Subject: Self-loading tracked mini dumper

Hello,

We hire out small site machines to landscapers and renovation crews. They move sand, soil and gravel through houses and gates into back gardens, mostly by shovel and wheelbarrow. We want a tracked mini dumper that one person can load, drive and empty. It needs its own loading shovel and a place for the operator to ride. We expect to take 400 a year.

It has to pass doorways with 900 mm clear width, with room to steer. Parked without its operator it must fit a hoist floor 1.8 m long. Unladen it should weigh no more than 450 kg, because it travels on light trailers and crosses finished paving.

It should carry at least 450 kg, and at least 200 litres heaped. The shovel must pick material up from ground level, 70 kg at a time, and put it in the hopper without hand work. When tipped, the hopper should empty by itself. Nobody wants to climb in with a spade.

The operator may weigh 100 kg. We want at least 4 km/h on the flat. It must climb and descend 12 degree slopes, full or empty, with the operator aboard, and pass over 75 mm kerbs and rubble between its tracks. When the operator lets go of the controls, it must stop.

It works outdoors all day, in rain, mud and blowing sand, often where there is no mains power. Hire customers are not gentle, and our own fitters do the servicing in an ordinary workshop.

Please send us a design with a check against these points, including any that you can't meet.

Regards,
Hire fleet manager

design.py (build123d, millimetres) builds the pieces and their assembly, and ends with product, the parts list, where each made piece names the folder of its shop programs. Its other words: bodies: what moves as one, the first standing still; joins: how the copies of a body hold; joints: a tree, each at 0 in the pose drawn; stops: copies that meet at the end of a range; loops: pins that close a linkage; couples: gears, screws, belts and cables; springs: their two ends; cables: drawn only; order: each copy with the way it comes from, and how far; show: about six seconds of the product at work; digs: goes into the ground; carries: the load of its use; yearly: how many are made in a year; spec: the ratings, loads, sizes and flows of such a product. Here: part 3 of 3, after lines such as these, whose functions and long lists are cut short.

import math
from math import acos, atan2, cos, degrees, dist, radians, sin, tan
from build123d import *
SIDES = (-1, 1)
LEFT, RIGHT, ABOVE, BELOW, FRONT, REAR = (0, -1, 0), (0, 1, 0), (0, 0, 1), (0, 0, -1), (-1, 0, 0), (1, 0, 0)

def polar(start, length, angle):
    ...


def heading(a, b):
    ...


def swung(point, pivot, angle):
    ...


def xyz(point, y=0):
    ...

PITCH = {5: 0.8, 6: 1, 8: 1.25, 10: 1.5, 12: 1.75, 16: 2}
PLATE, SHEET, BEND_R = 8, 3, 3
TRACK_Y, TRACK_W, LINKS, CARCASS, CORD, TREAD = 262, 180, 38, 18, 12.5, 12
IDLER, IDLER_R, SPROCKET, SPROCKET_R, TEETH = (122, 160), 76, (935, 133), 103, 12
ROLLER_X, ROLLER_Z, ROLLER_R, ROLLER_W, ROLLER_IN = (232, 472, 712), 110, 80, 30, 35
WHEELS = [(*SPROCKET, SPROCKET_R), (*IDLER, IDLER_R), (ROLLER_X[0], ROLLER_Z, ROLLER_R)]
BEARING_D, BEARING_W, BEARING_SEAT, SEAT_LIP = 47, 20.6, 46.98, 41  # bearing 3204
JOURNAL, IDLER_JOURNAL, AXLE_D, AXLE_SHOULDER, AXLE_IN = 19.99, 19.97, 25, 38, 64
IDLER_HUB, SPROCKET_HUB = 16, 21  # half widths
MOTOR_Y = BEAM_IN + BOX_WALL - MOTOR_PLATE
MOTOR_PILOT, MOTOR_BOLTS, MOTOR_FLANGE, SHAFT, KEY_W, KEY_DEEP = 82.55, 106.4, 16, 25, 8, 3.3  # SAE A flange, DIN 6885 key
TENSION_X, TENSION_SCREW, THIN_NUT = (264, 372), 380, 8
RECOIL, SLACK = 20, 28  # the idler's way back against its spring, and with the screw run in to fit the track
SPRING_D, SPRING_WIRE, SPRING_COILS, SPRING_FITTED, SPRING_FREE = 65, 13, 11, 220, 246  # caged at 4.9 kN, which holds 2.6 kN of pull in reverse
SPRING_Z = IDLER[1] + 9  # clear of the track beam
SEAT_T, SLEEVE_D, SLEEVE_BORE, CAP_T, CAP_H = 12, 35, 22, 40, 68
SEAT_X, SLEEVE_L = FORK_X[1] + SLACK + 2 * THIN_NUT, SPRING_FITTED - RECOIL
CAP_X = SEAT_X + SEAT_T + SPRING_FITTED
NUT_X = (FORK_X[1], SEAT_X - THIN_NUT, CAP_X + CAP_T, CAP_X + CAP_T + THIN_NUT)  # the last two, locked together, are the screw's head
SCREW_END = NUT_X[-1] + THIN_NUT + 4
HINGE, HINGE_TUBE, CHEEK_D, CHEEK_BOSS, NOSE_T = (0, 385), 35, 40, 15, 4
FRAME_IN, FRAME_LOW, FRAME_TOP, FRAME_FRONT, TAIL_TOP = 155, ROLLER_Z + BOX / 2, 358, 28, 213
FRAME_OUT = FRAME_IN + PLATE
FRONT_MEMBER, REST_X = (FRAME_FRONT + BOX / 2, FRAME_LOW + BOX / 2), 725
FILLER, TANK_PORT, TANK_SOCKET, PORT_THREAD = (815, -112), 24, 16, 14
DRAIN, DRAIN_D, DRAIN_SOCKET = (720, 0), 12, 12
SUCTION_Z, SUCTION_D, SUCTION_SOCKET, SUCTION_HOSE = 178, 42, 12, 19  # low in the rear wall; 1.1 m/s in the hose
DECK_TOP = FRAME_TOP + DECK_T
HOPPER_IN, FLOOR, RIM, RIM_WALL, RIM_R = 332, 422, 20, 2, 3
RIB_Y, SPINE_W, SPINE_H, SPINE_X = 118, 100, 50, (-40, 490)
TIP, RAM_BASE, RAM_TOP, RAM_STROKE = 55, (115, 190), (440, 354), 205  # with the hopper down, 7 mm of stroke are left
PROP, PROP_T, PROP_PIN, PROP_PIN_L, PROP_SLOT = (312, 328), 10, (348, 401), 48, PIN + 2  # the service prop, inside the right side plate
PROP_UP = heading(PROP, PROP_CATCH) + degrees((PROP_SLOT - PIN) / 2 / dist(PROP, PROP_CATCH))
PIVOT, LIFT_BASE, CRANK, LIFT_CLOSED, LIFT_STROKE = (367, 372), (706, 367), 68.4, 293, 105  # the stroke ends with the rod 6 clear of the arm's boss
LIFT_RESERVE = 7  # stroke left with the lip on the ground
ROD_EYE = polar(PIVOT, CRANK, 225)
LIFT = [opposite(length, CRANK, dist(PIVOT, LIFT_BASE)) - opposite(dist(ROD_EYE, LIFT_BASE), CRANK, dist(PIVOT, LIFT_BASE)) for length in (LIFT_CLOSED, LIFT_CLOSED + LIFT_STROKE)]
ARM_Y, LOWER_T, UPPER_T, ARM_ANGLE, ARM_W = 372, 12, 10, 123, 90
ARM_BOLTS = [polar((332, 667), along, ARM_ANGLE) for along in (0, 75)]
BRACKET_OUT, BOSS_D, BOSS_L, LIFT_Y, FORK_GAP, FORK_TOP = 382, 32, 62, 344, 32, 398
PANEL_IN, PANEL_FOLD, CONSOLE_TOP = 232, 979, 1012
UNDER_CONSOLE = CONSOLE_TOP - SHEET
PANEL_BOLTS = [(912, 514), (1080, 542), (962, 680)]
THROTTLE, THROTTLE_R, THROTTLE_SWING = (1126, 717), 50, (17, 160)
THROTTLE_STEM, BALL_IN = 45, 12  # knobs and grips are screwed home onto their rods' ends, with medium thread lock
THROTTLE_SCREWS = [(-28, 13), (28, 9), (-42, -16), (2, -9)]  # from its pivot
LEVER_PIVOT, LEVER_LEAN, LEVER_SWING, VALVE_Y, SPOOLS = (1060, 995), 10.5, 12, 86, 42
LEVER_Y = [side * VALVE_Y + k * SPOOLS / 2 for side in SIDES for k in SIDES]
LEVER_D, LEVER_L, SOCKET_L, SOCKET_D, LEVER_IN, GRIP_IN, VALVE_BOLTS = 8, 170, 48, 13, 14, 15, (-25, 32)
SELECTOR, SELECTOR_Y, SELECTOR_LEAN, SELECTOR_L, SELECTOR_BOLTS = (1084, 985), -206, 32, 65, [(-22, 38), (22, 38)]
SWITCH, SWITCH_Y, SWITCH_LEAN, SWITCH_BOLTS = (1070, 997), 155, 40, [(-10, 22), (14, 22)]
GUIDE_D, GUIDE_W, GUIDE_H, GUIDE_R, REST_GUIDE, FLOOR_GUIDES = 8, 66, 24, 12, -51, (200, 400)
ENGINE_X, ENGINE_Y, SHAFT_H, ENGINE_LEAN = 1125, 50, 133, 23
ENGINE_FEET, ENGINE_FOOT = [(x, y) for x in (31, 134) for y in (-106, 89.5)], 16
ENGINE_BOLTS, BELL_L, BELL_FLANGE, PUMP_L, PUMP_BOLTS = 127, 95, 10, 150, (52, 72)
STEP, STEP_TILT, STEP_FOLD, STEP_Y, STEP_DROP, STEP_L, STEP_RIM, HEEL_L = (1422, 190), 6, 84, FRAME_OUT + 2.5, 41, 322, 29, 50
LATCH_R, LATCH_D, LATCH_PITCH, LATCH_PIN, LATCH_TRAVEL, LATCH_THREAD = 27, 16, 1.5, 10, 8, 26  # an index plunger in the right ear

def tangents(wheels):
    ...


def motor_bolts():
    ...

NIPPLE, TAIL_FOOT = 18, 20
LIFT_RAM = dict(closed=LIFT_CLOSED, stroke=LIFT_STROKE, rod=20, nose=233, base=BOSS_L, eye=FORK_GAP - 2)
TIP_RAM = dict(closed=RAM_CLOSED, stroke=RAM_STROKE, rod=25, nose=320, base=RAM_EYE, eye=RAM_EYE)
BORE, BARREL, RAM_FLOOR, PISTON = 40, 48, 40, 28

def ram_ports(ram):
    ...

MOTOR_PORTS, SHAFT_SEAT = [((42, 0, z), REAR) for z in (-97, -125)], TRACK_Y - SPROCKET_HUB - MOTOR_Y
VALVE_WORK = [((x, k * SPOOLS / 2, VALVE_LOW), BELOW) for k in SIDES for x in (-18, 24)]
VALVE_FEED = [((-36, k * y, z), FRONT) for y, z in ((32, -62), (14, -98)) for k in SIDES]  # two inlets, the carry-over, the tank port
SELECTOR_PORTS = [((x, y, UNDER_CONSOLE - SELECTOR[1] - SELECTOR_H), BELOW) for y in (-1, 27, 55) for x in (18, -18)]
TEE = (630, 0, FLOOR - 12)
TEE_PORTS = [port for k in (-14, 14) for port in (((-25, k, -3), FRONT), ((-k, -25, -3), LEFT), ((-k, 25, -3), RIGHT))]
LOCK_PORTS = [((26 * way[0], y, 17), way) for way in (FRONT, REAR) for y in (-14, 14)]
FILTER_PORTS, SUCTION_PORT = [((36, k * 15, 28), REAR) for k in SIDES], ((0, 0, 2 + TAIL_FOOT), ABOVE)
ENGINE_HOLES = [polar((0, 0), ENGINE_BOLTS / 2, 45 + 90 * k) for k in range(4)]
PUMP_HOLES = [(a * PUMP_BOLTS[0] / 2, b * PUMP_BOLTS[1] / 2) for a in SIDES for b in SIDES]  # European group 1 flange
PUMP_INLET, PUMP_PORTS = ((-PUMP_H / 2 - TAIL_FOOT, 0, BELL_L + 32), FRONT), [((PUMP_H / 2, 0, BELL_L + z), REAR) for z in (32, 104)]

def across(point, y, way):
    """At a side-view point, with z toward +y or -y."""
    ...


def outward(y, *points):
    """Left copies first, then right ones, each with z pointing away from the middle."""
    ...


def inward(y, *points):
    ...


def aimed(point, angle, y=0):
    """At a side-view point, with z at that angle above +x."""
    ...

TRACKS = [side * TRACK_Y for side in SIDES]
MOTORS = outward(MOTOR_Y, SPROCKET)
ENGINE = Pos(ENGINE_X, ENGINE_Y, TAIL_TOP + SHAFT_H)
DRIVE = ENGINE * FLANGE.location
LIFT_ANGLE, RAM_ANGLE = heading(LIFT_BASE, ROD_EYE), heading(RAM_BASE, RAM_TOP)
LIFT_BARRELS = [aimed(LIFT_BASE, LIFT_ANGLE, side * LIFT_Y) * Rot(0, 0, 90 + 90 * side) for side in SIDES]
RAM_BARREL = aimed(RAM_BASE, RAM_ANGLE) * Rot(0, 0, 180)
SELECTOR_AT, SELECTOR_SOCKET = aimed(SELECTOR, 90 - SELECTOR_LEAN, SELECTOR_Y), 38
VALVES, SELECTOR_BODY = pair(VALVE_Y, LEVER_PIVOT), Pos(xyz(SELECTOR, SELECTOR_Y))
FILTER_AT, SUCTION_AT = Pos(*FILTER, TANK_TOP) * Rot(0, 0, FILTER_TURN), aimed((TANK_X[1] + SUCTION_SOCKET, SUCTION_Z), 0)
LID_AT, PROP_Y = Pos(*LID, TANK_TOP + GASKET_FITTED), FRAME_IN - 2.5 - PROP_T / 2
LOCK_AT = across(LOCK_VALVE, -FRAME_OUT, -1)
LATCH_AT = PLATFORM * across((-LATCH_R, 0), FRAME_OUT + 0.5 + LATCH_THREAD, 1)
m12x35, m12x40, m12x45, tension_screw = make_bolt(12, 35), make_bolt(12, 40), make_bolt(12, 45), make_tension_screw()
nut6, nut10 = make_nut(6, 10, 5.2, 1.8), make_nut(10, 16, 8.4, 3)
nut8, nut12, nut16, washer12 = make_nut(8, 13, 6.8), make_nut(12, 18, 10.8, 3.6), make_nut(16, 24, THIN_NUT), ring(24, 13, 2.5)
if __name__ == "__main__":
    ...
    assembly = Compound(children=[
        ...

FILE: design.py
        *[aimed((SCREW_END, SPRING_Z), 0, y) * tension_screw for y in TRACKS],  # Tension screw
        *[aimed((x, SPRING_Z), 0, y) * nut16 for y in TRACKS for x in NUT_X],  # Nut M16

        *[at * nut12 for at in outward(ARM_Y + UPPER_T + 2.5, *ARM_BOLTS) + inward(MOTOR_Y - MOTOR_FLANGE, *motor_bolts()) + inward(FRAME_IN, STEP)],  # Locknut M12
        across(PROP, PROP_Y - PROP_T / 2, -1) * nut12,  # Locknut M12-11
        *[at * nut6 for at in inward(PANEL_IN - SHEET, *PANEL_BOLTS)],  # Locknut M6
        *[ENGINE * Pos(*p, ENGINE_FOOT - SHAFT_H) * nut10 for p in ENGINE_FEET],  # Locknut M10
        *[at * washer12 for at in outward(ARM_Y + UPPER_T, *ARM_BOLTS)],  # Washer M12
        *[at * washer12 for at in outward(FRAME_OUT, STEP) + [across(PROP, FRAME_IN, -1)]],  # Friction washer
    ])


# ---------------------------------------------------------------- product
def n(name, *numbers):
    return [f"{name}-{k}" for k in numbers]


def all_of(name, count):
    return n(name, *range(1, count + 1))


def made(material, finish, *names):
    return {name: {"folder": name.lower().replace(" ", "_"), "material": material, "finish": finish} for name in names}


def thread(d, start, end, male=False, pitch=None):
    return {"male": male, "d": d, "pitch": pitch or PITCH[d], "from": list(start), "to": list(end)}


def sunk(d, depth, *points, male=False, pitch=None):
    """Threads that run along z from each point."""
    return [thread(d, p, (p[0], p[1], p[2] + depth), male, pitch) for p in points]


def bought(what, finish, grams, threads=(), material="steel"):
    return {"bought": what, "finish": finish, "material": material, "grams": grams, "threads": list(threads)}


def clip(what, finish, grams):
    return {**bought(what, finish, grams, material="spring steel"), "flexible": True}


def flange_bolt(d, length):
    return bought(f"hex flange bolt M{d} x {length}, class 8.8, zinc plated, with locking patch, DIN 6921", ZINC, round(d * d * (length + 2.5 * d) / 160), sunk(d, -length, (0, 0, 0), male=True))


S235, S355, GREY, RED, ZINC, BLACK = "mild steel S235", "structural steel S355", "#8c9ca6 paint", "#d8101e paint", "zinc steel", "black paint"
ENGINE_UNIT = "petrol engine 270 cc, 6.7 kW at 3600 rpm, recoil start, shaft 25 x 63 mm"
PUMP_UNIT = "tandem gear pump, group 1, 2.6 + 2.6 cm3, 210 bar, common inlet with 19 mm hose tail"  # 15 N m at the relief, of the engine's 17.8
# In series, one motor returns into the other, and its shaft seal bears that pressure
MOTOR_UNIT = "orbital hydraulic motor 160 cm3, SAE A two-bolt flange, shaft 25 mm, 175 bar, with check valves and high-pressure shaft seal for 160 bar in the return line"
LIFT_UNIT = f"welded double-acting hydraulic cylinder, bore 40, rod 20, stroke {LIFT_STROKE}, cross tubes for 20 mm pins, centres {LIFT_CLOSED} closed and {LIFT_CLOSED + LIFT_STROKE} open within 1.5, 180 bar"
# The restrictors in the ram's own ports set 3 s for a tip, and let the hopper down no faster if a hose bursts
TIP_UNIT = f"welded double-acting hydraulic cylinder, bore 40, rod 25, stroke {RAM_STROKE}, cross tubes for 20 mm pins, 1 mm restrictors in its ports, 180 bar"
VALVE_UNIT = "two-spool monoblock valve 40 L/min, open centre, series circuit with carry-over, spring centred, relief 160 bar"
SELECTOR_UNIT, THROTTLE_UNIT = "six-way flow diverter with detent and open crossover, 40 L/min, 250 bar", "throttle control with friction lever and cable"
SWITCH_UNIT, BEARING_UNIT = "engine stop switch with long toggle", "sealed double-row ball bearing 3204-2RS, 20 x 47 x 20.6"
LATCH_UNIT = "index plunger M16x1.5, pin 10, travel 8, no rest position"

pieces = {
    **made(S355, GREY, "Side plate", "Cheek boss", "Front member", "Rest bar", "Cross member", "Rear member", "Track beam", "Roller axle", "Motor plate", "Tension tube",
           "Tension cap", "Ram lug", "Engine plate", "Fork bar", "Fork plate", "Lower arm", "Arm boss", "Upper arm", "Shovel pad", "Platform heel", "Platform ear", "Prop"),
    **made(S235, GREY, "Nose plate", "Front cover", "Tank tub", "Tank top", "Deck", "Tower hoop", "Tower side", "Console", "Tower back", "Hose guide", "Left panel", "Right panel",
           "Track cover", "Left fork", "Right fork", "Shovel shell", "Left shovel end", "Right shovel end", "Platform tray", "Tank lid"),
    **made(S235, "bare steel", "Tank baffle"),
    **made("rubber NBR", "black rubber", "Tank gasket"),
    **made(S355, GREY, "Shovel lip", "Rail post", "Hand rail", "Post stay", "Spring seat", "Spring sleeve", "Engine rib", "Bulkhead"),
    "Hopper hose guide": {"folder": "hose_guide", "material": S235, "finish": RED},
    **{name: {"folder": "collar", "material": S355, "finish": finish} for name, finish in (("Bracket collar", RED), ("Arm collar", GREY))},
    **made(S235, RED, "Hopper shell", "Hopper side", "Nose rim", "Side rim", "Front rim", "Rear rim", "Spine", "Left bracket", "Right bracket"),
    **made(S355, RED, "Hopper rib", "Hinge tube", "Spine lug", "Inner cheek", "Bearer", "Prop pin"),
    **made("ductile iron", "dark grey paint", "Roller", "Idler"),
    **made("alloy steel 42CrMo4", "dark grey paint", "Sprocket"),
    **made("alloy steel 42CrMo4", ZINC, "Hinge pin", "Pivot pin", "Rod pin", "Ram pin", "Idler axle", "Lever", "Selector lever"),
    **made(S235, ZINC, "Idler spacer", "Sprocket washer"),
    **made("spring steel", "blackened steel", "Tension spring"),
    "Track": bought(f"rubber track {TRACK_W} x 60 x {LINKS}, with steel cords and inserts", "black rubber", 17000, material="rubber"),
    "Bearing inner ring": bought(BEARING_UNIT, "steel", 50), "Bearing outer ring": bought(BEARING_UNIT, "steel", 110),
    "Bush": bought("wrapped composite bush 20 x 23 x 25", "tin-plated steel", 19, material="mild steel strip with sintered bronze and PTFE lining"),
    "Circlip": clip("shaft circlip DIN 471 20 x 1.2, groove 19 x 1.3", "blackened spring steel", 1.3),
    "Bore circlip": clip("bore circlip DIN 472 47 x 1.75, groove 49.5 x 1.85", "blackened spring steel", 6.5),
    "R-clip": clip("R-clip 4 mm, for 16 to 20 mm pin, DIN11024, zinc-plated", ZINC, 18),
    "Shim": bought("shim ring 20 x 28 x 2, steel, DIN 988", "steel", 4.7),
    "Track motor": bought(MOTOR_UNIT, BLACK, 5800, material="cast iron"),
    "Motor shaft": bought(MOTOR_UNIT, "steel", 400, sunk(8, -20, (0, 0, SHAFT_SEAT + 2 * SPROCKET_HUB - 1))),
    "Key": bought("parallel key DIN6885 A 8 x 7 x 32, steel C45", "bright steel", 13, material="steel C45"),
    "Shovel cylinder barrel": bought(LIFT_UNIT, GREY, 1900), "Shovel cylinder rod": bought(LIFT_UNIT, "chrome", 950, material="steel, hard chromed"),
    "Tipping cylinder barrel": bought(TIP_UNIT, BLACK, 2500), "Tipping cylinder rod": bought(TIP_UNIT, "chrome", 1600, material="steel, hard chromed"),
    # The restrictors act both ways and set 3 s for the shovel's swing, in slow and in fast
    "Tee block": bought("weld-on junction block with two tees and a 1 mm two-way restrictor in each inlet, G1/4", RED, 600, material=S235),
    "Load-holding valve": bought("double counterbalance valve, G1/4, 210 bar", "#17403f paint", 700),
    "Control valve": bought(VALVE_UNIT, BLACK, 4500, sunk(8, -16, *[(x, 0, UNDER_CONSOLE - LEVER_PIVOT[1]) for x in VALVE_BOLTS]), "cast iron"),
    "Valve lever socket": bought(VALVE_UNIT, ZINC, 60, sunk(8, -LEVER_IN - 2, (0, 0, SOCKET_L))),
    "Grip": bought("tapered lever handle 18 x 46, M8, black", "black plastic", 12, sunk(8, GRIP_IN, (0, 0, 0)), "phenolic plastic"),
    "Speed selector": bought(SELECTOR_UNIT, BLACK, 1800, sunk(8, -16, *[(*p, UNDER_CONSOLE - SELECTOR[1]) for p in SELECTOR_BOLTS]), "cast iron"),
    "Selector socket": bought(SELECTOR_UNIT, ZINC, 40, sunk(8, -LEVER_IN - 2, (0, 0, SELECTOR_SOCKET))),
    "Star knob": bought("star knob 40, M8 threaded bush, DIN 6336", "black plastic", 20, sunk(8, GRIP_IN, (0, 0, 0)), "pa6, glass-filled"),
    "Throttle control": bought(THROTTLE_UNIT, ZINC, 220, sunk(5, -9, *[(*p, 0) for p in THROTTLE_SCREWS])),
    "Throttle lever": bought(THROTTLE_UNIT, ZINC, 50, sunk(6, -BALL_IN - 3, (THROTTLE_R, 0, THROTTLE_STEM), male=True)),
    "Ball knob": bought("ball knob DIN 319 C25, M6, black", "polished black plastic", 10, sunk(6, BALL_IN, (0, 0, 0)), "phenolic plastic"),
    "Stop switch": bought(SWITCH_UNIT, "black plastic", 60, sunk(5, -9, *[(*p, UNDER_CONSOLE - SWITCH[1]) for p in SWITCH_BOLTS]), "pa6, glass-filled"),
    "Stop switch lever": bought(SWITCH_UNIT, ZINC, 30),
    "Latch": bought(LATCH_UNIT, ZINC, 38, sunk(LATCH_D, -LATCH_THREAD, (0, 0, 0), male=True, pitch=LATCH_PITCH)), "Latch pin": bought(LATCH_UNIT, "black", 38),
    "Filler breather": bought("filler breather with dipstick, M24 x 1.5 with seal", "black plastic", 90, sunk(TANK_PORT, -PORT_THREAD, (0, 0, 0), male=True, pitch=1.5), "pa6, glass-filled"),
    "Return filter": bought("tank-top return filter 25 micron, 40 L/min, two inlets, two-bolt flange with seal", "aluminium", 700, material="aluminium"),
    "Suction strainer": bought("tank-mounted suction strainer 25 L/min, M42 x 2 with seal, 19 mm hose tail", ZINC, 400, sunk(SUCTION_D, -SUCTION_SOCKET, (0, 0, 0), male=True, pitch=2)),
    "Suction socket": bought("weld-on socket M42 x 2", GREY, 100, sunk(SUCTION_D, SUCTION_SOCKET, (0, 0, 0), pitch=2), S235),
    "Tank socket": bought("weld-on socket M24 x 1.5", GREY, 70, sunk(TANK_PORT, TANK_SOCKET, (0, 0, 0), pitch=1.5), S235),
    "Drain socket": bought("weld-on socket M12 x 1.5", GREY, 32, sunk(DRAIN_D, DRAIN_SOCKET, (0, 0, 0), pitch=1.5), S235),
    "Drain plug": bought("screw plug DIN910 M12x1.5 with sealing ring", ZINC, 20, sunk(DRAIN_D, -DRAIN_SOCKET, (0, 0, 0), male=True, pitch=1.5)),
    "Engine block": bought(ENGINE_UNIT, "aluminium", 18000, [thread(8, (0, b, a), (18, b, a)) for a, b in ENGINE_HOLES], "cast aluminium"),
    "Engine covers": bought(ENGINE_UNIT, "#3a3a40 plastic", 4000, material="steel sheet and plastic"), "Engine silencer": bought(ENGINE_UNIT, BLACK, 2000),
    "Engine rocker cover": bought(ENGINE_UNIT, ZINC, 200), "Crankshaft": bought(ENGINE_UNIT, "steel", 260),
    "Coupling": bought("flexible coupling, 25 mm keyed to group 1 pump", "steel", 600),
    "Bell housing": bought("bell housing, engine to group 1 pump", "aluminium", 1100, sunk(6, -16, *[(*p, BELL_L) for p in PUMP_HOLES]), "cast aluminium"),
    "Pump": bought(PUMP_UNIT, "aluminium", 2800, material="aluminium"), "Pump shaft": bought(PUMP_UNIT, "steel", 50),
    **{f"Bolt M{d}x{length}": flange_bolt(d, length) for d, length in ((5, 10), (6, 16), (6, 20), (6, 40), (8, 16), (8, 25), (10, 40))},
    **{name: {"bought": size} for name, size in {"Bolt M12x35": "ISO4017 M12x35", "Bolt M12x40": "ISO4017 M12x40", "Bolt M12x45": "ISO4017 M12x45", "Tension screw": f"ROD M16x{TENSION_SCREW}",
       "Nut M8": "ISO4032 M8", "Nut M16": "ISO4035 M16", "Latch nut": "ISO4035 M16x1.5", "Locknut M6": "ISO7040 M6", "Locknut M10": "ISO7040 M10", "Locknut M12": "ISO7040 M12",
       "Washer M12": "ISO7089 M12", "Friction washer": "NYLON M12"}.items()},
}

bodies = {"frame": [],
          "hopper": [*[name + "-1" for name in ("Hopper shell", "Front rim", "Rear rim", "Hinge tube", "Spine", "Left bracket", "Right bracket", "Bearer", "Prop pin", "Tee block")],
                     *[copy for name in ("Hopper side", "Nose rim", "Side rim", "Hopper rib", "Spine lug", "Inner cheek", "Hopper hose guide", "Bush") for copy in n(name, 1, 2)],
                     *all_of("Bracket collar", 4), *all_of("Pivot pin", 4), "Ram pin-2", *n("Circlip", 13, 14, 15, 16, 20), *n("Shim", 5, 6, 7, 8, 12)],
          "shovel": [*[name + "-1" for name in ("Left fork", "Right fork", "Shovel shell", "Left shovel end", "Right shovel end", "Shovel lip")],
                     *[copy for name in ("Lower arm", "Arm boss", "Upper arm", "Shovel pad", "Rod pin", "Arm collar") for copy in n(name, 1, 2)],
                     *[copy for name in ("Bolt M12x40", "Washer M12", "Locknut M12") for copy in all_of(name, 4)], *n("Bush", 3, 4, 5, 6), *n("Circlip", 17, 18), *n("Shim", 9, 10)],
          "tipping barrel": ["Tipping cylinder barrel-1"], "tipping rod": ["Tipping cylinder rod-1"],
          "crank": ["Crankshaft-1", "Key-3", "Coupling-1", "Pump shaft-1"],
          "selector": ["Selector socket-1", "Selector lever-1", "Nut M8-5", "Star knob-1"], "throttle": ["Throttle lever-1", "Ball knob-1"], "stop switch": ["Stop switch lever-1"],
          "platform": ["Platform tray-1", "Platform heel-1", *n("Platform ear", 1, 2), "Latch-1", "Latch nut-1"], "latch": ["Latch pin-1"], "prop": ["Prop-1"]}
joints, stops, loops, couples, springs, joins = [], [], [], [], [], []


def hinge(name, on, point, y=0, **more):
    """A positive turn takes what stands above the point rearward."""
    joints.append({"name": name, "type": "hinge", "on": on, "moves": name, "at": xyz(point, y), "axis": [0, 1, 0], **more})


def cylinder(name, on, moves, base, eye, y, pivot, turns, **more):
    """The barrel's swing and the rod's stroke while the eye goes through those turns about the pivot."""
    way = [swung(eye, pivot, -turns[0] - (turns[1] - turns[0]) * k / 20) for k in range(21)]
    swing, stroke = [heading(base, eye) - heading(base, p) for p in way], [dist(base, p) - dist(base, eye) for p in way]
    hinge(f"{name} barrel", on, base, y, range=[round(min(swing) - 0.1, 1), round(max(swing) + 0.1, 1)])
    joints.append({"name": f"{name} rod", "type": "slide", "on": f"{name} barrel", "moves": f"{name} rod", "at": xyz(eye, y), "axis": xyz(polar((0, 0), 1, heading(base, eye))),
                   "range": [round(min(stroke), 3), round(max(stroke), 3)], **more})
    loops.append({"between": [f"{name} rod", moves], "at": xyz(eye, y), "axis": [0, 1, 0]})
    return joints[-1]["range"]


def stop(joint, at, *between):
    stops.append({"joint": joint, "at": at, "between": between})


def join(kind, copy, *others):
    joins.extend([copy, other, kind] for other in others)


TIPPER, LIFTER = ["Tipping cylinder barrel-1", "Tipping cylinder rod-1"], ["Shovel cylinder barrel-1", "Shovel cylinder rod-1"]
# A cylinder holds nothing by itself: the oil that the centred spool shuts in holds it, and at the hopper the load-holding valve
hinge("hopper", "frame", HINGE, range=[-TIP, 0], holds_by=TIPPER)
hinge("shovel", "hopper", PIVOT, range=LIFT, holds_by=LIFTER)
_, TIP_OUT = cylinder("tipping", "frame", "hopper", RAM_BASE, RAM_TOP, 0, HINGE, (-TIP, 0), holds_by=TIPPER)
# The shovel also moves with the hopper tipped, until it meets the ground
LIFT_IN, LIFT_OUT = cylinder("left", "hopper", "shovel", LIFT_BASE, ROD_EYE, -LIFT_Y, PIVOT, LIFT, holds_by=LIFTER, after={"tipping rod": 0})
cylinder("right", "hopper", "shovel", LIFT_BASE, ROD_EYE, LIFT_Y, PIVOT, LIFT)
hinge("platform", "frame", STEP, range=[-STEP_FOLD, 0], holds_by=["Friction washer-1", "Platform ear-1"], after={"latch": LATCH_TRAVEL})  # the latch locks it at both ends
joints.append({"name": "latch", "type": "slide", "on": "platform", "moves": "latch", "at": tuple(LATCH_AT.position), "axis": RIGHT, "range": [0, LATCH_TRAVEL]})
hinge("prop", "frame", PROP, PROP_Y, range=[-PROP_UP, 0], holds_by=["Friction washer-3", "Prop-1"], after={"tipping rod": TIP_OUT})
hinge("selector", "frame", SELECTOR, SELECTOR_Y, range=[-2 * SELECTOR_LEAN, 0], holds_by=["Speed selector-1", "Selector socket-1"])
hinge("throttle", "frame", THROTTLE, -PANEL_IN, range=[THROTTLE_SWING[0] - THROTTLE_SWING[1], 0], holds_by=["Throttle control-1", "Throttle lever-1"])

hinge("stop switch", "frame", SWITCH, SWITCH_Y, range=[-SWITCH_LEAN, 0], holds_by=["Stop switch-1", "Stop switch lever-1"])
joints.append({"name": "crank", "type": "hinge", "on": "frame", "moves": "crank", "at": tuple(ENGINE.position), "axis": [1, 0, 0]})
stop("hopper", 0, "Hopper rib-1", "Rest bar-1")
stop("hopper", -TIP, *TIPPER)
for end in LIFT:
    stop("shovel", end, *LIFTER)
stop("platform", 0, "Platform heel-1", "Side plate-1")
stop("platform", -STEP_FOLD, "Platform heel-1", "Side plate-1")
stop("prop", 0, "Prop-1", "Tank top-1")
stop("prop", -PROP_UP, "Prop-1", "Prop pin-1")

# These levers keep no setting: each spool's spring, inside the valve, brings its lever back to the middle
for k, name in enumerate(("shovel lever", "left lever", "right lever", "hopper lever"), 1):
    bodies[name] = [f"{piece}-{k}" for piece in ("Valve lever socket", "Lever", "Nut M8", "Grip")]
    hinge(name, "frame", LEVER_PIVOT, LEVER_Y[k - 1], range=[-LEVER_SWING, LEVER_SWING], holds_by="hand")

for k, (side, hand) in enumerate(zip(SIDES, ("left", "right")), 1):
    y, twin, Hand = side * TRACK_Y, (2 * k - 1, 2 * k), hand.title()
    bodies |= {f"{hand} barrel": [f"Shovel cylinder barrel-{k}"], f"{hand} rod": [f"Shovel cylinder rod-{k}"],
               f"{hand} sprocket": [*[f"{piece}-{k}" for piece in ("Sprocket", "Sprocket washer", "Motor shaft", "Key")], f"Bolt M8x16-{10 + k}"],
               f"{hand} fork": [f"Fork bar-{k}", *n("Fork plate", *twin), f"Idler axle-{k}", *n("Idler spacer", *twin), f"Bearing inner ring-{12 + k}", f"Circlip-{20 + k}",
                                f"Shim-{12 + k}", f"Tension screw-{k}", *n("Nut M16", *range(4 * k - 3, 4 * k + 1)), f"Spring seat-{k}", f"Spring sleeve-{k}"],
               f"{hand} idler": [f"Idler-{k}", f"Bearing outer ring-{12 + k}", f"Bore circlip-{12 + k}"]}
    hinge(f"{hand} sprocket", "frame", SPROCKET, y)
    # The tension screw stands set and locked; turned in the fork, it draws the idler back by SLACK, or sets it 20 forward as the track stretches
    joints.append({"name": f"{hand} fork", "type": "slide", "on": "frame", "moves": f"{hand} fork", "at": xyz(IDLER, y), "axis": [1, 0, 0], "range": [0, RECOIL]})
    hinge(f"{hand} idler", f"{hand} fork", IDLER, y)
    stop(f"{hand} fork", 0, f"Nut M16-{4 * k - 1}", f"Tension cap-{k}")
    stop(f"{hand} fork", RECOIL, f"Spring sleeve-{k}", f"Tension cap-{k}")
    springs.append({"copy": f"Tension spring-{k}", "from": [f"{hand} fork", [SEAT_X + SEAT_T, y, SPRING_Z]], "to": ["frame", [CAP_X, y, SPRING_Z]]})
    couples.append({"follows": f"{hand} idler", "drive": f"{hand} sprocket", "between": [f"Idler-{k}", f"Sprocket-{k}"], "belt": f"Track-{k}"})
    join("press", f"Idler-{k}", f"Bearing outer ring-{12 + k}")
    for i in range(6):
        j = 6 * (k - 1) + i + 1
        bodies[f"roller {j}"] = [f"Roller-{j}", f"Bearing outer ring-{j}", f"Bore circlip-{j}"]
        hinge(f"roller {j}", "frame", (ROLLER_X[i // 2], ROLLER_Z), y + side * (-1) ** i * (AXLE_SHOULDER + BEARING_W / 2))
        couples.append({"follows": f"roller {j}", "drive": f"{hand} sprocket", "between": [f"Roller-{j}", f"Sprocket-{k}"], "belt": f"Track-{k}"})
        join("press", f"Roller-{j}", f"Bearing outer ring-{j}")
    # MIG fillet welds, without their beads
    join("weld", f"Track beam-{k}", *n("Cross member", 1, 2), *n("Roller axle", 3 * k - 2, 3 * k - 1, 3 * k), f"Motor plate-{k}", f"Tension tube-{k}", f"Tension cap-{k}")
    join("weld", "Rear member-1", f"Motor plate-{k}")
    join("weld", "Front member-1", f"Ram lug-{k}")
    join("weld", f"Side plate-{k}", *n("Cross member", 1, 2), *n("Engine rib", 1, 2), f"Cheek boss-{k}",
         *[name + "-1" for name in ("Rear member", "Front member", "Nose plate", "Rest bar", "Tank tub", "Tank top", "Engine plate", "Deck", "Bulkhead")])
    join("weld", f"Tower hoop-{k}", "Deck-1", "Console-1", "Tower back-1", f"Tower side-{k}")
    join("weld", f"Tower side-{k}", "Deck-1", "Bulkhead-1")
    join("weld", f"Rail post-{k}", "Console-1", "Post stay-1", "Hand rail-1")  # the rail's own two ends are butt welded too
    join("weld", f"Fork bar-{k}", *n("Fork plate", *twin))
    join("weld", f"Spring seat-{k}", f"Spring sleeve-{k}")
    join("weld", f"Hopper side-{k}", "Hopper shell-1", f"Nose rim-{k}", f"Side rim-{k}", "Rear rim-1", f"{Hand} bracket-1")
    join("weld", f"Nose rim-{k}", f"Side rim-{k}", "Front rim-1")
    join("weld", "Hopper shell-1", f"Hopper rib-{k}", f"Inner cheek-{k}", f"Hopper hose guide-{k}")
    join("weld", f"Hopper rib-{k}", "Hinge tube-1", "Bearer-1")
    join("weld", "Spine-1", f"Spine lug-{k}")
    join("weld", f"{Hand} bracket-1", *n("Bracket collar", *twin))
    join("weld", f"Lower arm-{k}", f"Arm boss-{k}", f"Arm collar-{k}", f"{Hand} fork-1")
    join("weld", f"Arm boss-{k}", f"{Hand} fork-1")
    join("weld", f"{Hand} shovel end-1", "Shovel shell-1", "Shovel lip-1", f"Shovel pad-{k}")
    join("weld", f"Shovel pad-{k}", f"Upper arm-{k}")
    join("weld", f"Platform ear-{k}", "Platform tray-1", "Platform heel-1")
    join("press", "Hinge tube-1", f"Bush-{k}")
    join("press", f"Arm boss-{k}", *n("Bush", k + 2, k + 4))
join("weld", "Tank tub-1", "Tank baffle-1", "Tank top-1", "Drain socket-1", "Suction socket-1")
join("weld", "Tank top-1", "Tank socket-1")
join("weld", "Engine plate-1", *n("Engine rib", 1, 2))
join("weld", "Deck-1", "Bulkhead-1")
join("weld", "Hopper rib-2", "Prop pin-1")
join("weld", "Rest bar-1", "Hose guide-1")
join("weld", "Console-1", "Deck-1", "Tower back-1", "Post stay-1")
join("weld", "Hopper shell-1", "Front rim-1", "Rear rim-1", "Spine-1", "Bearer-1", "Tee block-1")
join("weld", "Spine-1", "Hinge tube-1", "Bearer-1")
join("weld", "Shovel shell-1", "Shovel lip-1")
join("weld", "Platform tray-1", "Platform heel-1")


def put(way, travel, *copies):
    """One step a copy."""
    return [{"put": [copy], "from": way, "travel": travel} for copy in copies]


def both(travel, name, count=2, first=1, way=1):
    """The first half of the copies from the left and the rest from the right; way -1: from the inside."""
    half = count // 2
    return [{"put": n(name, *range(start, start + half)), "from": (0, side * way, 0), "travel": travel} for side, start in zip(SIDES, (first, first + half))]


def group(name, *steps):
    return [{"group": name, "steps": [step for some in steps for step in some]}]


def start(copy):
    return [{"put": [copy]}]


def unit(way, travel, *copies):
    return [{"put": copies, "from": way, "travel": travel}]


def slant(angle):
    return xyz(polar((0, 0), 1, angle))


order = [
    *start("Cross member-1"), *put(LEFT, 60, "Track beam-1"), *put(ABOVE, 60, "Cross member-2"), *put(RIGHT, 60, "Track beam-2"), *both(130, "Roller axle", 6),
    *put(REAR, 80, *n("Motor plate", 1, 2)), *put(ABOVE, 120, "Rear member-1", *n("Tension tube", 1, 2), *n("Tension cap", 1, 2), *n("Side plate", 1, 2)),
    *put(ABOVE, 300, "Tank tub-1", "Tank baffle-1", "Tank top-1"),  # the tub is welded tight from inside before its top goes on
    *put(ABOVE, 300, "Tank socket-1", "Rest bar-1", "Engine plate-1"), *put(BELOW, 80, *n("Engine rib", 1, 2)), *put(BELOW, 30, "Drain socket-1"), *put(REAR, 30, "Suction socket-1"),
    *group("ram foot", start("Front member-1"), put(REAR, 60, *n("Ram lug", 1, 2))),  # its lugs are drilled and reamed in line before it goes between the side plates
    *put(FRONT, 150, "@ram foot", "Nose plate-1"), *both(30, "Cheek boss", way=-1),
    *put(ABOVE, 80, "Deck-1"), *put(ABOVE, 180, "Bulkhead-1"), *put(ABOVE, 80, *n("Tower hoop", 1, 2)), *both(30, "Tower side"),
    *put(FRONT, 350, "Console-1"), *put(REAR, 280, "Post stay-1", "Tower back-1"),
    *put(ABOVE, 100, *n("Rail post", 1, 2), "Hand rail-1", "Hose guide-1"),  # the hinge is now reamed, the tank leak tested and wiped out, and the chassis coated
    *put(ABOVE, 220, "Filler breather-1", "Return filter-1", "Tank gasket-1", "Tank lid-1"), *unit(ABOVE, 30, *n("Bolt M6x16", *range(9, 19))), *put(BELOW, 30, "Drain plug-1"),
    *put(ABOVE, 100, "Prop-1", "Friction washer-3"), *put(RIGHT, 50, "Bolt M12x40-5"), *put(LEFT, 30, "Locknut M12-11"),
    *put(FRONT, 80, "Front cover-1"), *put(BELOW, 30, *n("Bolt M6x16", 7, 8))]
for k, (side, hand) in enumerate(zip(SIDES, ("left", "right")), 1):
    out, back = (0, side, 0), (0, -side, 0)
    order += [
        *group(f"{hand} fork", start(f"Fork bar-{k}"), both(20, "Fork plate", first=2 * k - 1)),
        # The idler stays in its fixture, with the spacers on a short dummy pin, until the fork is over them and the axle has pushed that pin out
        *group(f"{hand} idler", start(f"Idler-{k}"), unit(out, 40, f"Bearing inner ring-{12 + k}", f"Bearing outer ring-{12 + k}"), put(out, 20, f"Bore circlip-{12 + k}"),
               put(out, 20, f"Idler spacer-{2 * k - 1}"), put(back, 20, f"Idler spacer-{2 * k}"), put(REAR, 120, f"@{hand} fork"), put(out, 70, f"Idler axle-{k}"),
               put(back, 20, f"Shim-{12 + k}", f"Circlip-{20 + k}")),
        *group(f"{hand} spring", start(f"Spring seat-{k}"), put(REAR, SPRING_FITTED, f"Spring sleeve-{k}", f"Tension spring-{k}")),
        *group(f"{hand} screw", start(f"Tension screw-{k}"), put(REAR, 30, *n("Nut M16", 4 * k - 1, 4 * k))),
        *put(FRONT, 200, f"@{hand} idler"), *put(ABOVE, 80, f"@{hand} spring", *n("Nut M16", 4 * k - 3, 4 * k - 2)), *put(REAR, TENSION_SCREW, f"@{hand} screw"),
        *group(f"{hand} motor", [{"put": [f"Track motor-{k}", f"Motor shaft-{k}"]}], put(slant(tangents(WHEELS)[-1]), 20, f"Key-{k}")),
        {"put": [f"@{hand} motor"], "path": [[0, -side * 58, 0], [0, 0, -150]]},
        *put(out, 50, *n("Bolt M12x45", 2 * k - 1, 2 * k)), *put(back, 20, *n("Locknut M12", 2 * k + 3, 2 * k + 4)),
        *put(out, 60, f"Sprocket-{k}", f"Sprocket washer-{k}", f"Bolt M8x16-{10 + k}")]
    for j in range(6 * k - 5, 6 * k + 1):
        way = out if j % 2 else back
        order += [*group(f"roller {j}", start(f"Roller-{j}"), unit(way, 30, f"Bearing inner ring-{j}", f"Bearing outer ring-{j}"), put(way, 20, f"Bore circlip-{j}")),
                  {"put": [f"@roller {j}"], "path": [[0, way[1] * (62 if j % 2 else 31), 0], [0, 0, -170]]}, *put(way, 30, f"Circlip-{j}")]
    order += [{"put": [f"Track-{k}"], "in_place": "wound"}, *put(out, 30, f"Track cover-{k}", *n("Bolt M8x16", 2 * k - 1, 2 * k)),  # the endless track is levered on with the idler run back, then tensioned
              {"put": [f"Control valve-{k}", *n("Valve lever socket", 2 * k - 1, 2 * k)], "path": [[-11, 0, -60], [0, 0, -280], [250, 0, 0]]}, *put(ABOVE, 25, *n("Bolt M8x16", 2 * k + 3, 2 * k + 4))]
for k in range(1, 5):
    order += [*group(f"lever {k}", start(f"Lever-{k}"), put(slant(270 - LEVER_LEAN), 30, f"Nut M8-{k}")), *put(slant(90 - LEVER_LEAN), 200, f"@lever {k}", f"Grip-{k}")]
order += [
    *put(REAR, 130, "Suction strainer-1"),
    {"put": ["Speed selector-1", "Selector socket-1"], "path": [[0, 0, -330], [250, 0, 0]]}, *put(ABOVE, 25, *n("Bolt M8x16", 9, 10)),
    *group("selector lever", start("Selector lever-1"), put(slant(270 - SELECTOR_LEAN), 30, "Nut M8-5")), *put(slant(90 - SELECTOR_LEAN), 70, "@selector lever", "Star knob-1"),
    {"put": ["Stop switch-1", "Stop switch lever-1"], "path": [xyz(polar((0, 0), 100, 270 - SWITCH_LEAN)), [0, 0, -320], [300, 0, 0]]},
    *put(ABOVE, 20, *n("Bolt M5x10", 5, 6)),
    *group("throttle panel", start("Left panel-1"), unit(RIGHT, 60, "Throttle control-1", "Throttle lever-1"), put(LEFT, 30, *all_of("Bolt M5x10", 4), "Ball knob-1")),
    *put(LEFT, 60, "@throttle panel"), *put(RIGHT, 60, "Right panel-1"), *both(20, "Bolt M6x16", 6),
    *[{"put": n("Locknut M6", *numbers), "path": [[0, -side * 30, 0], [350, 0, 0]]} for side, numbers in zip(SIDES, ((1, 2, 3), (4, 5, 6)))],
    *group("power unit", [{"put": ["Engine block-1", "Engine covers-1", "Engine silencer-1", "Engine rocker cover-1", "Crankshaft-1"]}], put(ABOVE, 80, "Key-3"),
           put(FRONT, 80, "Coupling-1", "Bell housing-1", *all_of("Bolt M8x25", 4)), unit(FRONT, 40, "Pump-1", "Pump shaft-1"), put(FRONT, 30, *all_of("Bolt M6x20", 4))),
    *put(REAR, 600, "@power unit"), *put(BELOW, 50, *all_of("Bolt M10x40", 4)), *put(ABOVE, 20, *all_of("Locknut M10", 4)),
    *put(LEFT, 50, "Load-holding valve-1", *n("Bolt M6x40", 1, 2)),
    *unit(ABOVE, 300, *TIPPER), {"put": ["Ram pin-1"], "path": [[0, -95, 0], [0, 0, 300]]}, *put(RIGHT, 20, "Shim-11", "Circlip-19")]
cylinders = []
for k, (side, hand) in enumerate(zip(SIDES, ("Left", "Right")), 1):
    out, back = (0, side, 0), (0, -side, 0)
    order += group(f"{hand} arm", start(f"Lower arm-{k}"), put(back, 70, f"Arm boss-{k}", f"{hand} fork-1"), put(out, 30, f"Arm collar-{k}", f"Bush-{k + 2}"), put(back, 30, f"Bush-{k + 4}"))
    cylinders += [*put(out, 100, f"Pivot pin-{2 * k - 1}"), *unit(BELOW, 100, f"Shovel cylinder barrel-{k}", f"Shovel cylinder rod-{k}"),
                  *put(out, 100, f"Pivot pin-{2 * k}", f"Rod pin-{k}"), *put(back, 20, *n("Shim", 2 * k + 3, 2 * k + 4, k + 8), *n("Circlip", 2 * k + 11, 2 * k + 12, k + 16))]
order += [
    *group("loader", start("Shovel shell-1"), put(LEFT, 40, "Left shovel end-1"), put(RIGHT, 40, "Right shovel end-1"), put(ABOVE, 60, "Shovel lip-1"), both(60, "Shovel pad"),
           both(30, "Upper arm"), put(BELOW, 200, "@Left arm", "@Right arm"), both(45, "Bolt M12x40", 4, way=-1), both(25, "Washer M12", 4), both(25, "Locknut M12", 4)),
    *group("hopper", start("Hopper shell-1"), both(30, "Hopper side"), put(FRONT, 40, "Front rim-1"), put(REAR, 40, "Rear rim-1"), both(30, "Nose rim"), both(30, "Side rim"),
           put(BELOW, 80, "Spine-1", *n("Spine lug", 1, 2), *n("Hopper rib", 1, 2), "Bearer-1"), put(LEFT, 300, "Hinge tube-1"), put(RIGHT, 30, "Prop pin-1"),
           put(BELOW, 60, *n("Inner cheek", 1, 2), *n("Hopper hose guide", 1, 2), "Tee block-1"),
           put(LEFT, 60, "Left bracket-1"), put(RIGHT, 60, "Right bracket-1"), both(30, "Bracket collar", 4), both(30, "Bush"), [{"put": ["@loader"], "path": [[0, 0, -170], [-700, 0, 0]]}], cylinders),
    *put(ABOVE, 800, "@hopper"), *put(FRONT, 100, *n("Shim", 1, 2)), *put(RIGHT, 360, "Hinge pin-1"), *both(20, "Shim", first=3), *put(ABOVE, 60, *n("R-clip", 1, 2)),
    *[{"put": [copy], "path": [[0, y, 0], [-174, 0, -70], [0, math.copysign(400, y), 0]]} for copy, y in (("Ram pin-2", -97), ("Shim-12", 20), ("Circlip-20", 20))],
    *group("platform", start("Platform tray-1"), put(FRONT, 30, "Platform heel-1"), both(30, "Platform ear")),
    *put(REAR, 120, "@platform"), *put(ABOVE, 50, *n("Friction washer", 1, 2)), *both(45, "Bolt M12x35"), *both(25, "Locknut M12", first=9, way=-1),
    *group("latch", [{"put": ["Latch-1", "Latch pin-1"]}], put(LEFT, 30, "Latch nut-1")), *put(RIGHT, 30, "@latch")]


def via(x, y, z, way, body="frame"):
    return [body, [x, y, z], way]


def port(at, nipple, body="frame", way=1):
    """Where a hose leaves a nipple; way -1: where it arrives."""
    tip = Plane(at * Plane(nipple[0], z_dir=nipple[1]).location).offset(NIPPLE)
    return via(*tip.origin, tuple(tip.z_dir * way), body)


def into(at, nipple, body="frame"):
    return port(at, nipple, body, -1)


def cable(d, *through, finish="black rubber"):
    cables.append({"d": d, "finish": finish, "through": through})


# Slow: each pump section feeds one valve. Fast: the selector sends both into the left valve, and its carry-over on into the right one, so the motors run in series
# The right valve has no carry-over sleeve, so that port leads to the tank
# The hoses have elbows at the tight bends and a spiral guard where they pass plate edges, and the suction hose has clips
cables, DROP, OVER_REST = [], DECK_TOP + 5, FRAME_TOP + 7
# The rod end's hose lies in a loop that follows the barrel's swing, and ends in an elbow along the barrel
RAM_LOOPS = [[via(205, -128, 290, (-3, 2, -2))],
             [via(225, -136, 326, (0, 3, -1)), via(*xyz(polar(RAM_BASE, 245, RAM_ANGLE), -75), slant(RAM_ANGLE), "tipping barrel")]]


def feed(valve, number):
    """The last bend of a hose that rises to a valve's front."""
    end = into(VALVES[valve], VALVE_FEED[number])
    return via(end[1][0] - 35, end[1][1], end[1][2] - 60, ABOVE), end


cable(29, port(SUCTION_AT, SUCTION_PORT), into(DRIVE, PUMP_INLET))
cable(14, port(DRIVE, PUMP_PORTS[1]), *feed(0, 0))
cable(14, port(DRIVE, PUMP_PORTS[0]), via(1100, -190, 780, ABOVE), into(SELECTOR_BODY, SELECTOR_PORTS[0]))
for k, (valve, number) in enumerate(((0, 1), (0, 2), (1, 0), (1, 1), (1, 2)), 1):
    cable(14, port(SELECTOR_BODY, SELECTOR_PORTS[k]), via(1005, 120 * valve - 140, 800 - 15 * k, (-1, 1, 0)), *feed(valve, number))
for k, (side, hand) in enumerate(zip(SIDES, ("left", "right"))):
    lane, tank = -138 + 7 * side, 118 + 10 * side
    cable(18, port(FILTER_AT, FILTER_PORTS[k]), via(885, tank, 330, REAR), via(925, tank, DROP, ABOVE), *feed(k, 3))
    for j, nipple in enumerate(MOTOR_PORTS):
        end = into(MOTORS[k], nipple)
        # The motors face opposite ways, so the right one's lines are crossed
        cable(14, port(VALVES[k], VALVE_WORK[1 - j if k else 2 + j]), via(1030, end[1][1], DROP, BELOW), via(1030, end[1][1], 180, BELOW), end)
        cable(12, port(Pos(TEE), TEE_PORTS[3 * j + 1 + k], "hopper"), via(TEE[0] + 14 - 28 * j, side * RIB_Y, 376, (0, side, 0), "hopper"),
              into(LIFT_BARRELS[k], ram_ports(LIFT_RAM)[j], f"{hand} barrel"))
    # A lever pushed forward feeds its front port: the hopper tips, the shovel goes down
    tip_y, lift_y = REST_GUIDE - 14 + 7 * side, REST_GUIDE + 14 + 7 * side
    cable(12, port(VALVES[1], VALVE_WORK[2 + k]), via(930, tip_y, DROP, BELOW), via(870, tip_y, 335, FRONT), via(REST_X, tip_y, OVER_REST, FRONT), via(640, tip_y - 15, 350, FRONT),
          via(580 - 20 * k, -FRAME_IN, OVER_REST + 2, (-1, -1, 0)), via(490, -185, 340 + 12 * k, (-2, 0, -1)), into(LOCK_AT, LOCK_PORTS[2 + k]))
    cable(12, port(LOCK_AT, LOCK_PORTS[k]), *RAM_LOOPS[k], into(RAM_BARREL, ram_ports(TIP_RAM)[k], "tipping barrel"))
    cable(12, port(VALVES[0], VALVE_WORK[1 - k]), via(930, lift_y, DROP, BELOW), via(870, lift_y, 335, FRONT), via(REST_X, lift_y, OVER_REST, FRONT), via(500, lane + 30, 322, FRONT), via(380, lane, 312, FRONT),
          via(170, lane, 270, FRONT), via(75, lane, 355, ABOVE), *[via(x, lane - 10, FLOOR - 10, REAR, "hopper") for x in FLOOR_GUIDES],
          via(530 + 10 * side, -RIB_Y, 374, (1, 1, 0), "hopper"), into(Pos(TEE), TEE_PORTS[3 * k], "hopper"))
    # stop switch to ignition coil and earth
    cable(2.5, via(SWITCH[0] + 8 * side, SWITCH_Y + 9, UNDER_CONSOLE - 34, BELOW), via(1120, 200, 600, BELOW), via(ENGINE_X + 60 + 8 * side, ENGINE_Y + 90, 380, LEFT), finish="black plastic")

# throttle to governor
cable(6, via(THROTTLE[0], 7 - PANEL_IN, THROTTLE[1] - 40, BELOW), via(1075, -212, 480, BELOW), via(1135, -214, 405, (3, -1, 0)), via(1205, -240, 434, (2, 0, 1)), via(1262, -232, 480, (1, 1, 3)),
      via(ENGINE_X + 148, ENGINE_Y - 230, TAIL_TOP + SHAFT_H + 178, RIGHT), finish="black plastic")

RELIEF = 160  # bar
RAM_PUSH = round(RELIEF / 10 * math.pi * BORE ** 2 / 4)

product = {
    "name": "Self-loading tracked mini dumper", "yearly": 400, "pieces": pieces, "bodies": bodies, "joins": joins, "joints": joints, "stops": stops, "loops": loops,
    "couples": couples, "springs": springs, "cables": cables, "order": order,
    "show": [{"move": {"tipping rod": 0, "left rod": LIFT_IN + LIFT_RESERVE, "shovel lever": -LEVER_SWING}, "seconds": 1.5},
             {"move": {"shovel lever": 0, "left lever": -LEVER_SWING, "right lever": -LEVER_SWING, "left sprocket": -360, "right sprocket": -360, "crank": 1440}, "seconds": 1},
             {"move": {"tipping rod": 0, "left rod": LIFT_OUT, "shovel lever": LEVER_SWING, "left lever": 0, "right lever": 0}, "seconds": 1.5},
             {"move": {"tipping rod": TIP_OUT, "left rod": LIFT_OUT, "hopper lever": -LEVER_SWING, "shovel lever": 0}, "seconds": 1.5},
             {"move": {"tipping rod": 0, "left rod": 0, "hopper lever": 0}, "seconds": 1}],
    "digs": [name + "-1" for name in ("Shovel lip", "Shovel shell", "Left shovel end", "Right shovel end")],
    # A full load that sticks at full tip leaves the machine 1.5 degrees from going over, and 9 with its rider: it is tipped on level ground
    "carries": [{"on": ["Hopper shell-1"], "newtons": 4900}, {"on": ["Shovel shell-1"], "newtons": 785}, {"on": ["Platform tray-1"], "newtons": 1200}],
    "spec": {"size": [None, 800, None], "grams": 360000,
             "work": [{"drive": "tipping rod", "by": "fluid", "out": "hopper", "travel": TIP, "newtons": 4900 * 400, "rated": RAM_PUSH},
                      {"drive": "left rod", "by": "fluid", "out": "shovel", "travel": LIFT[1] - LIFT[0], "newtons": 785 * 1000, "rated": 2 * RAM_PUSH}]},
}
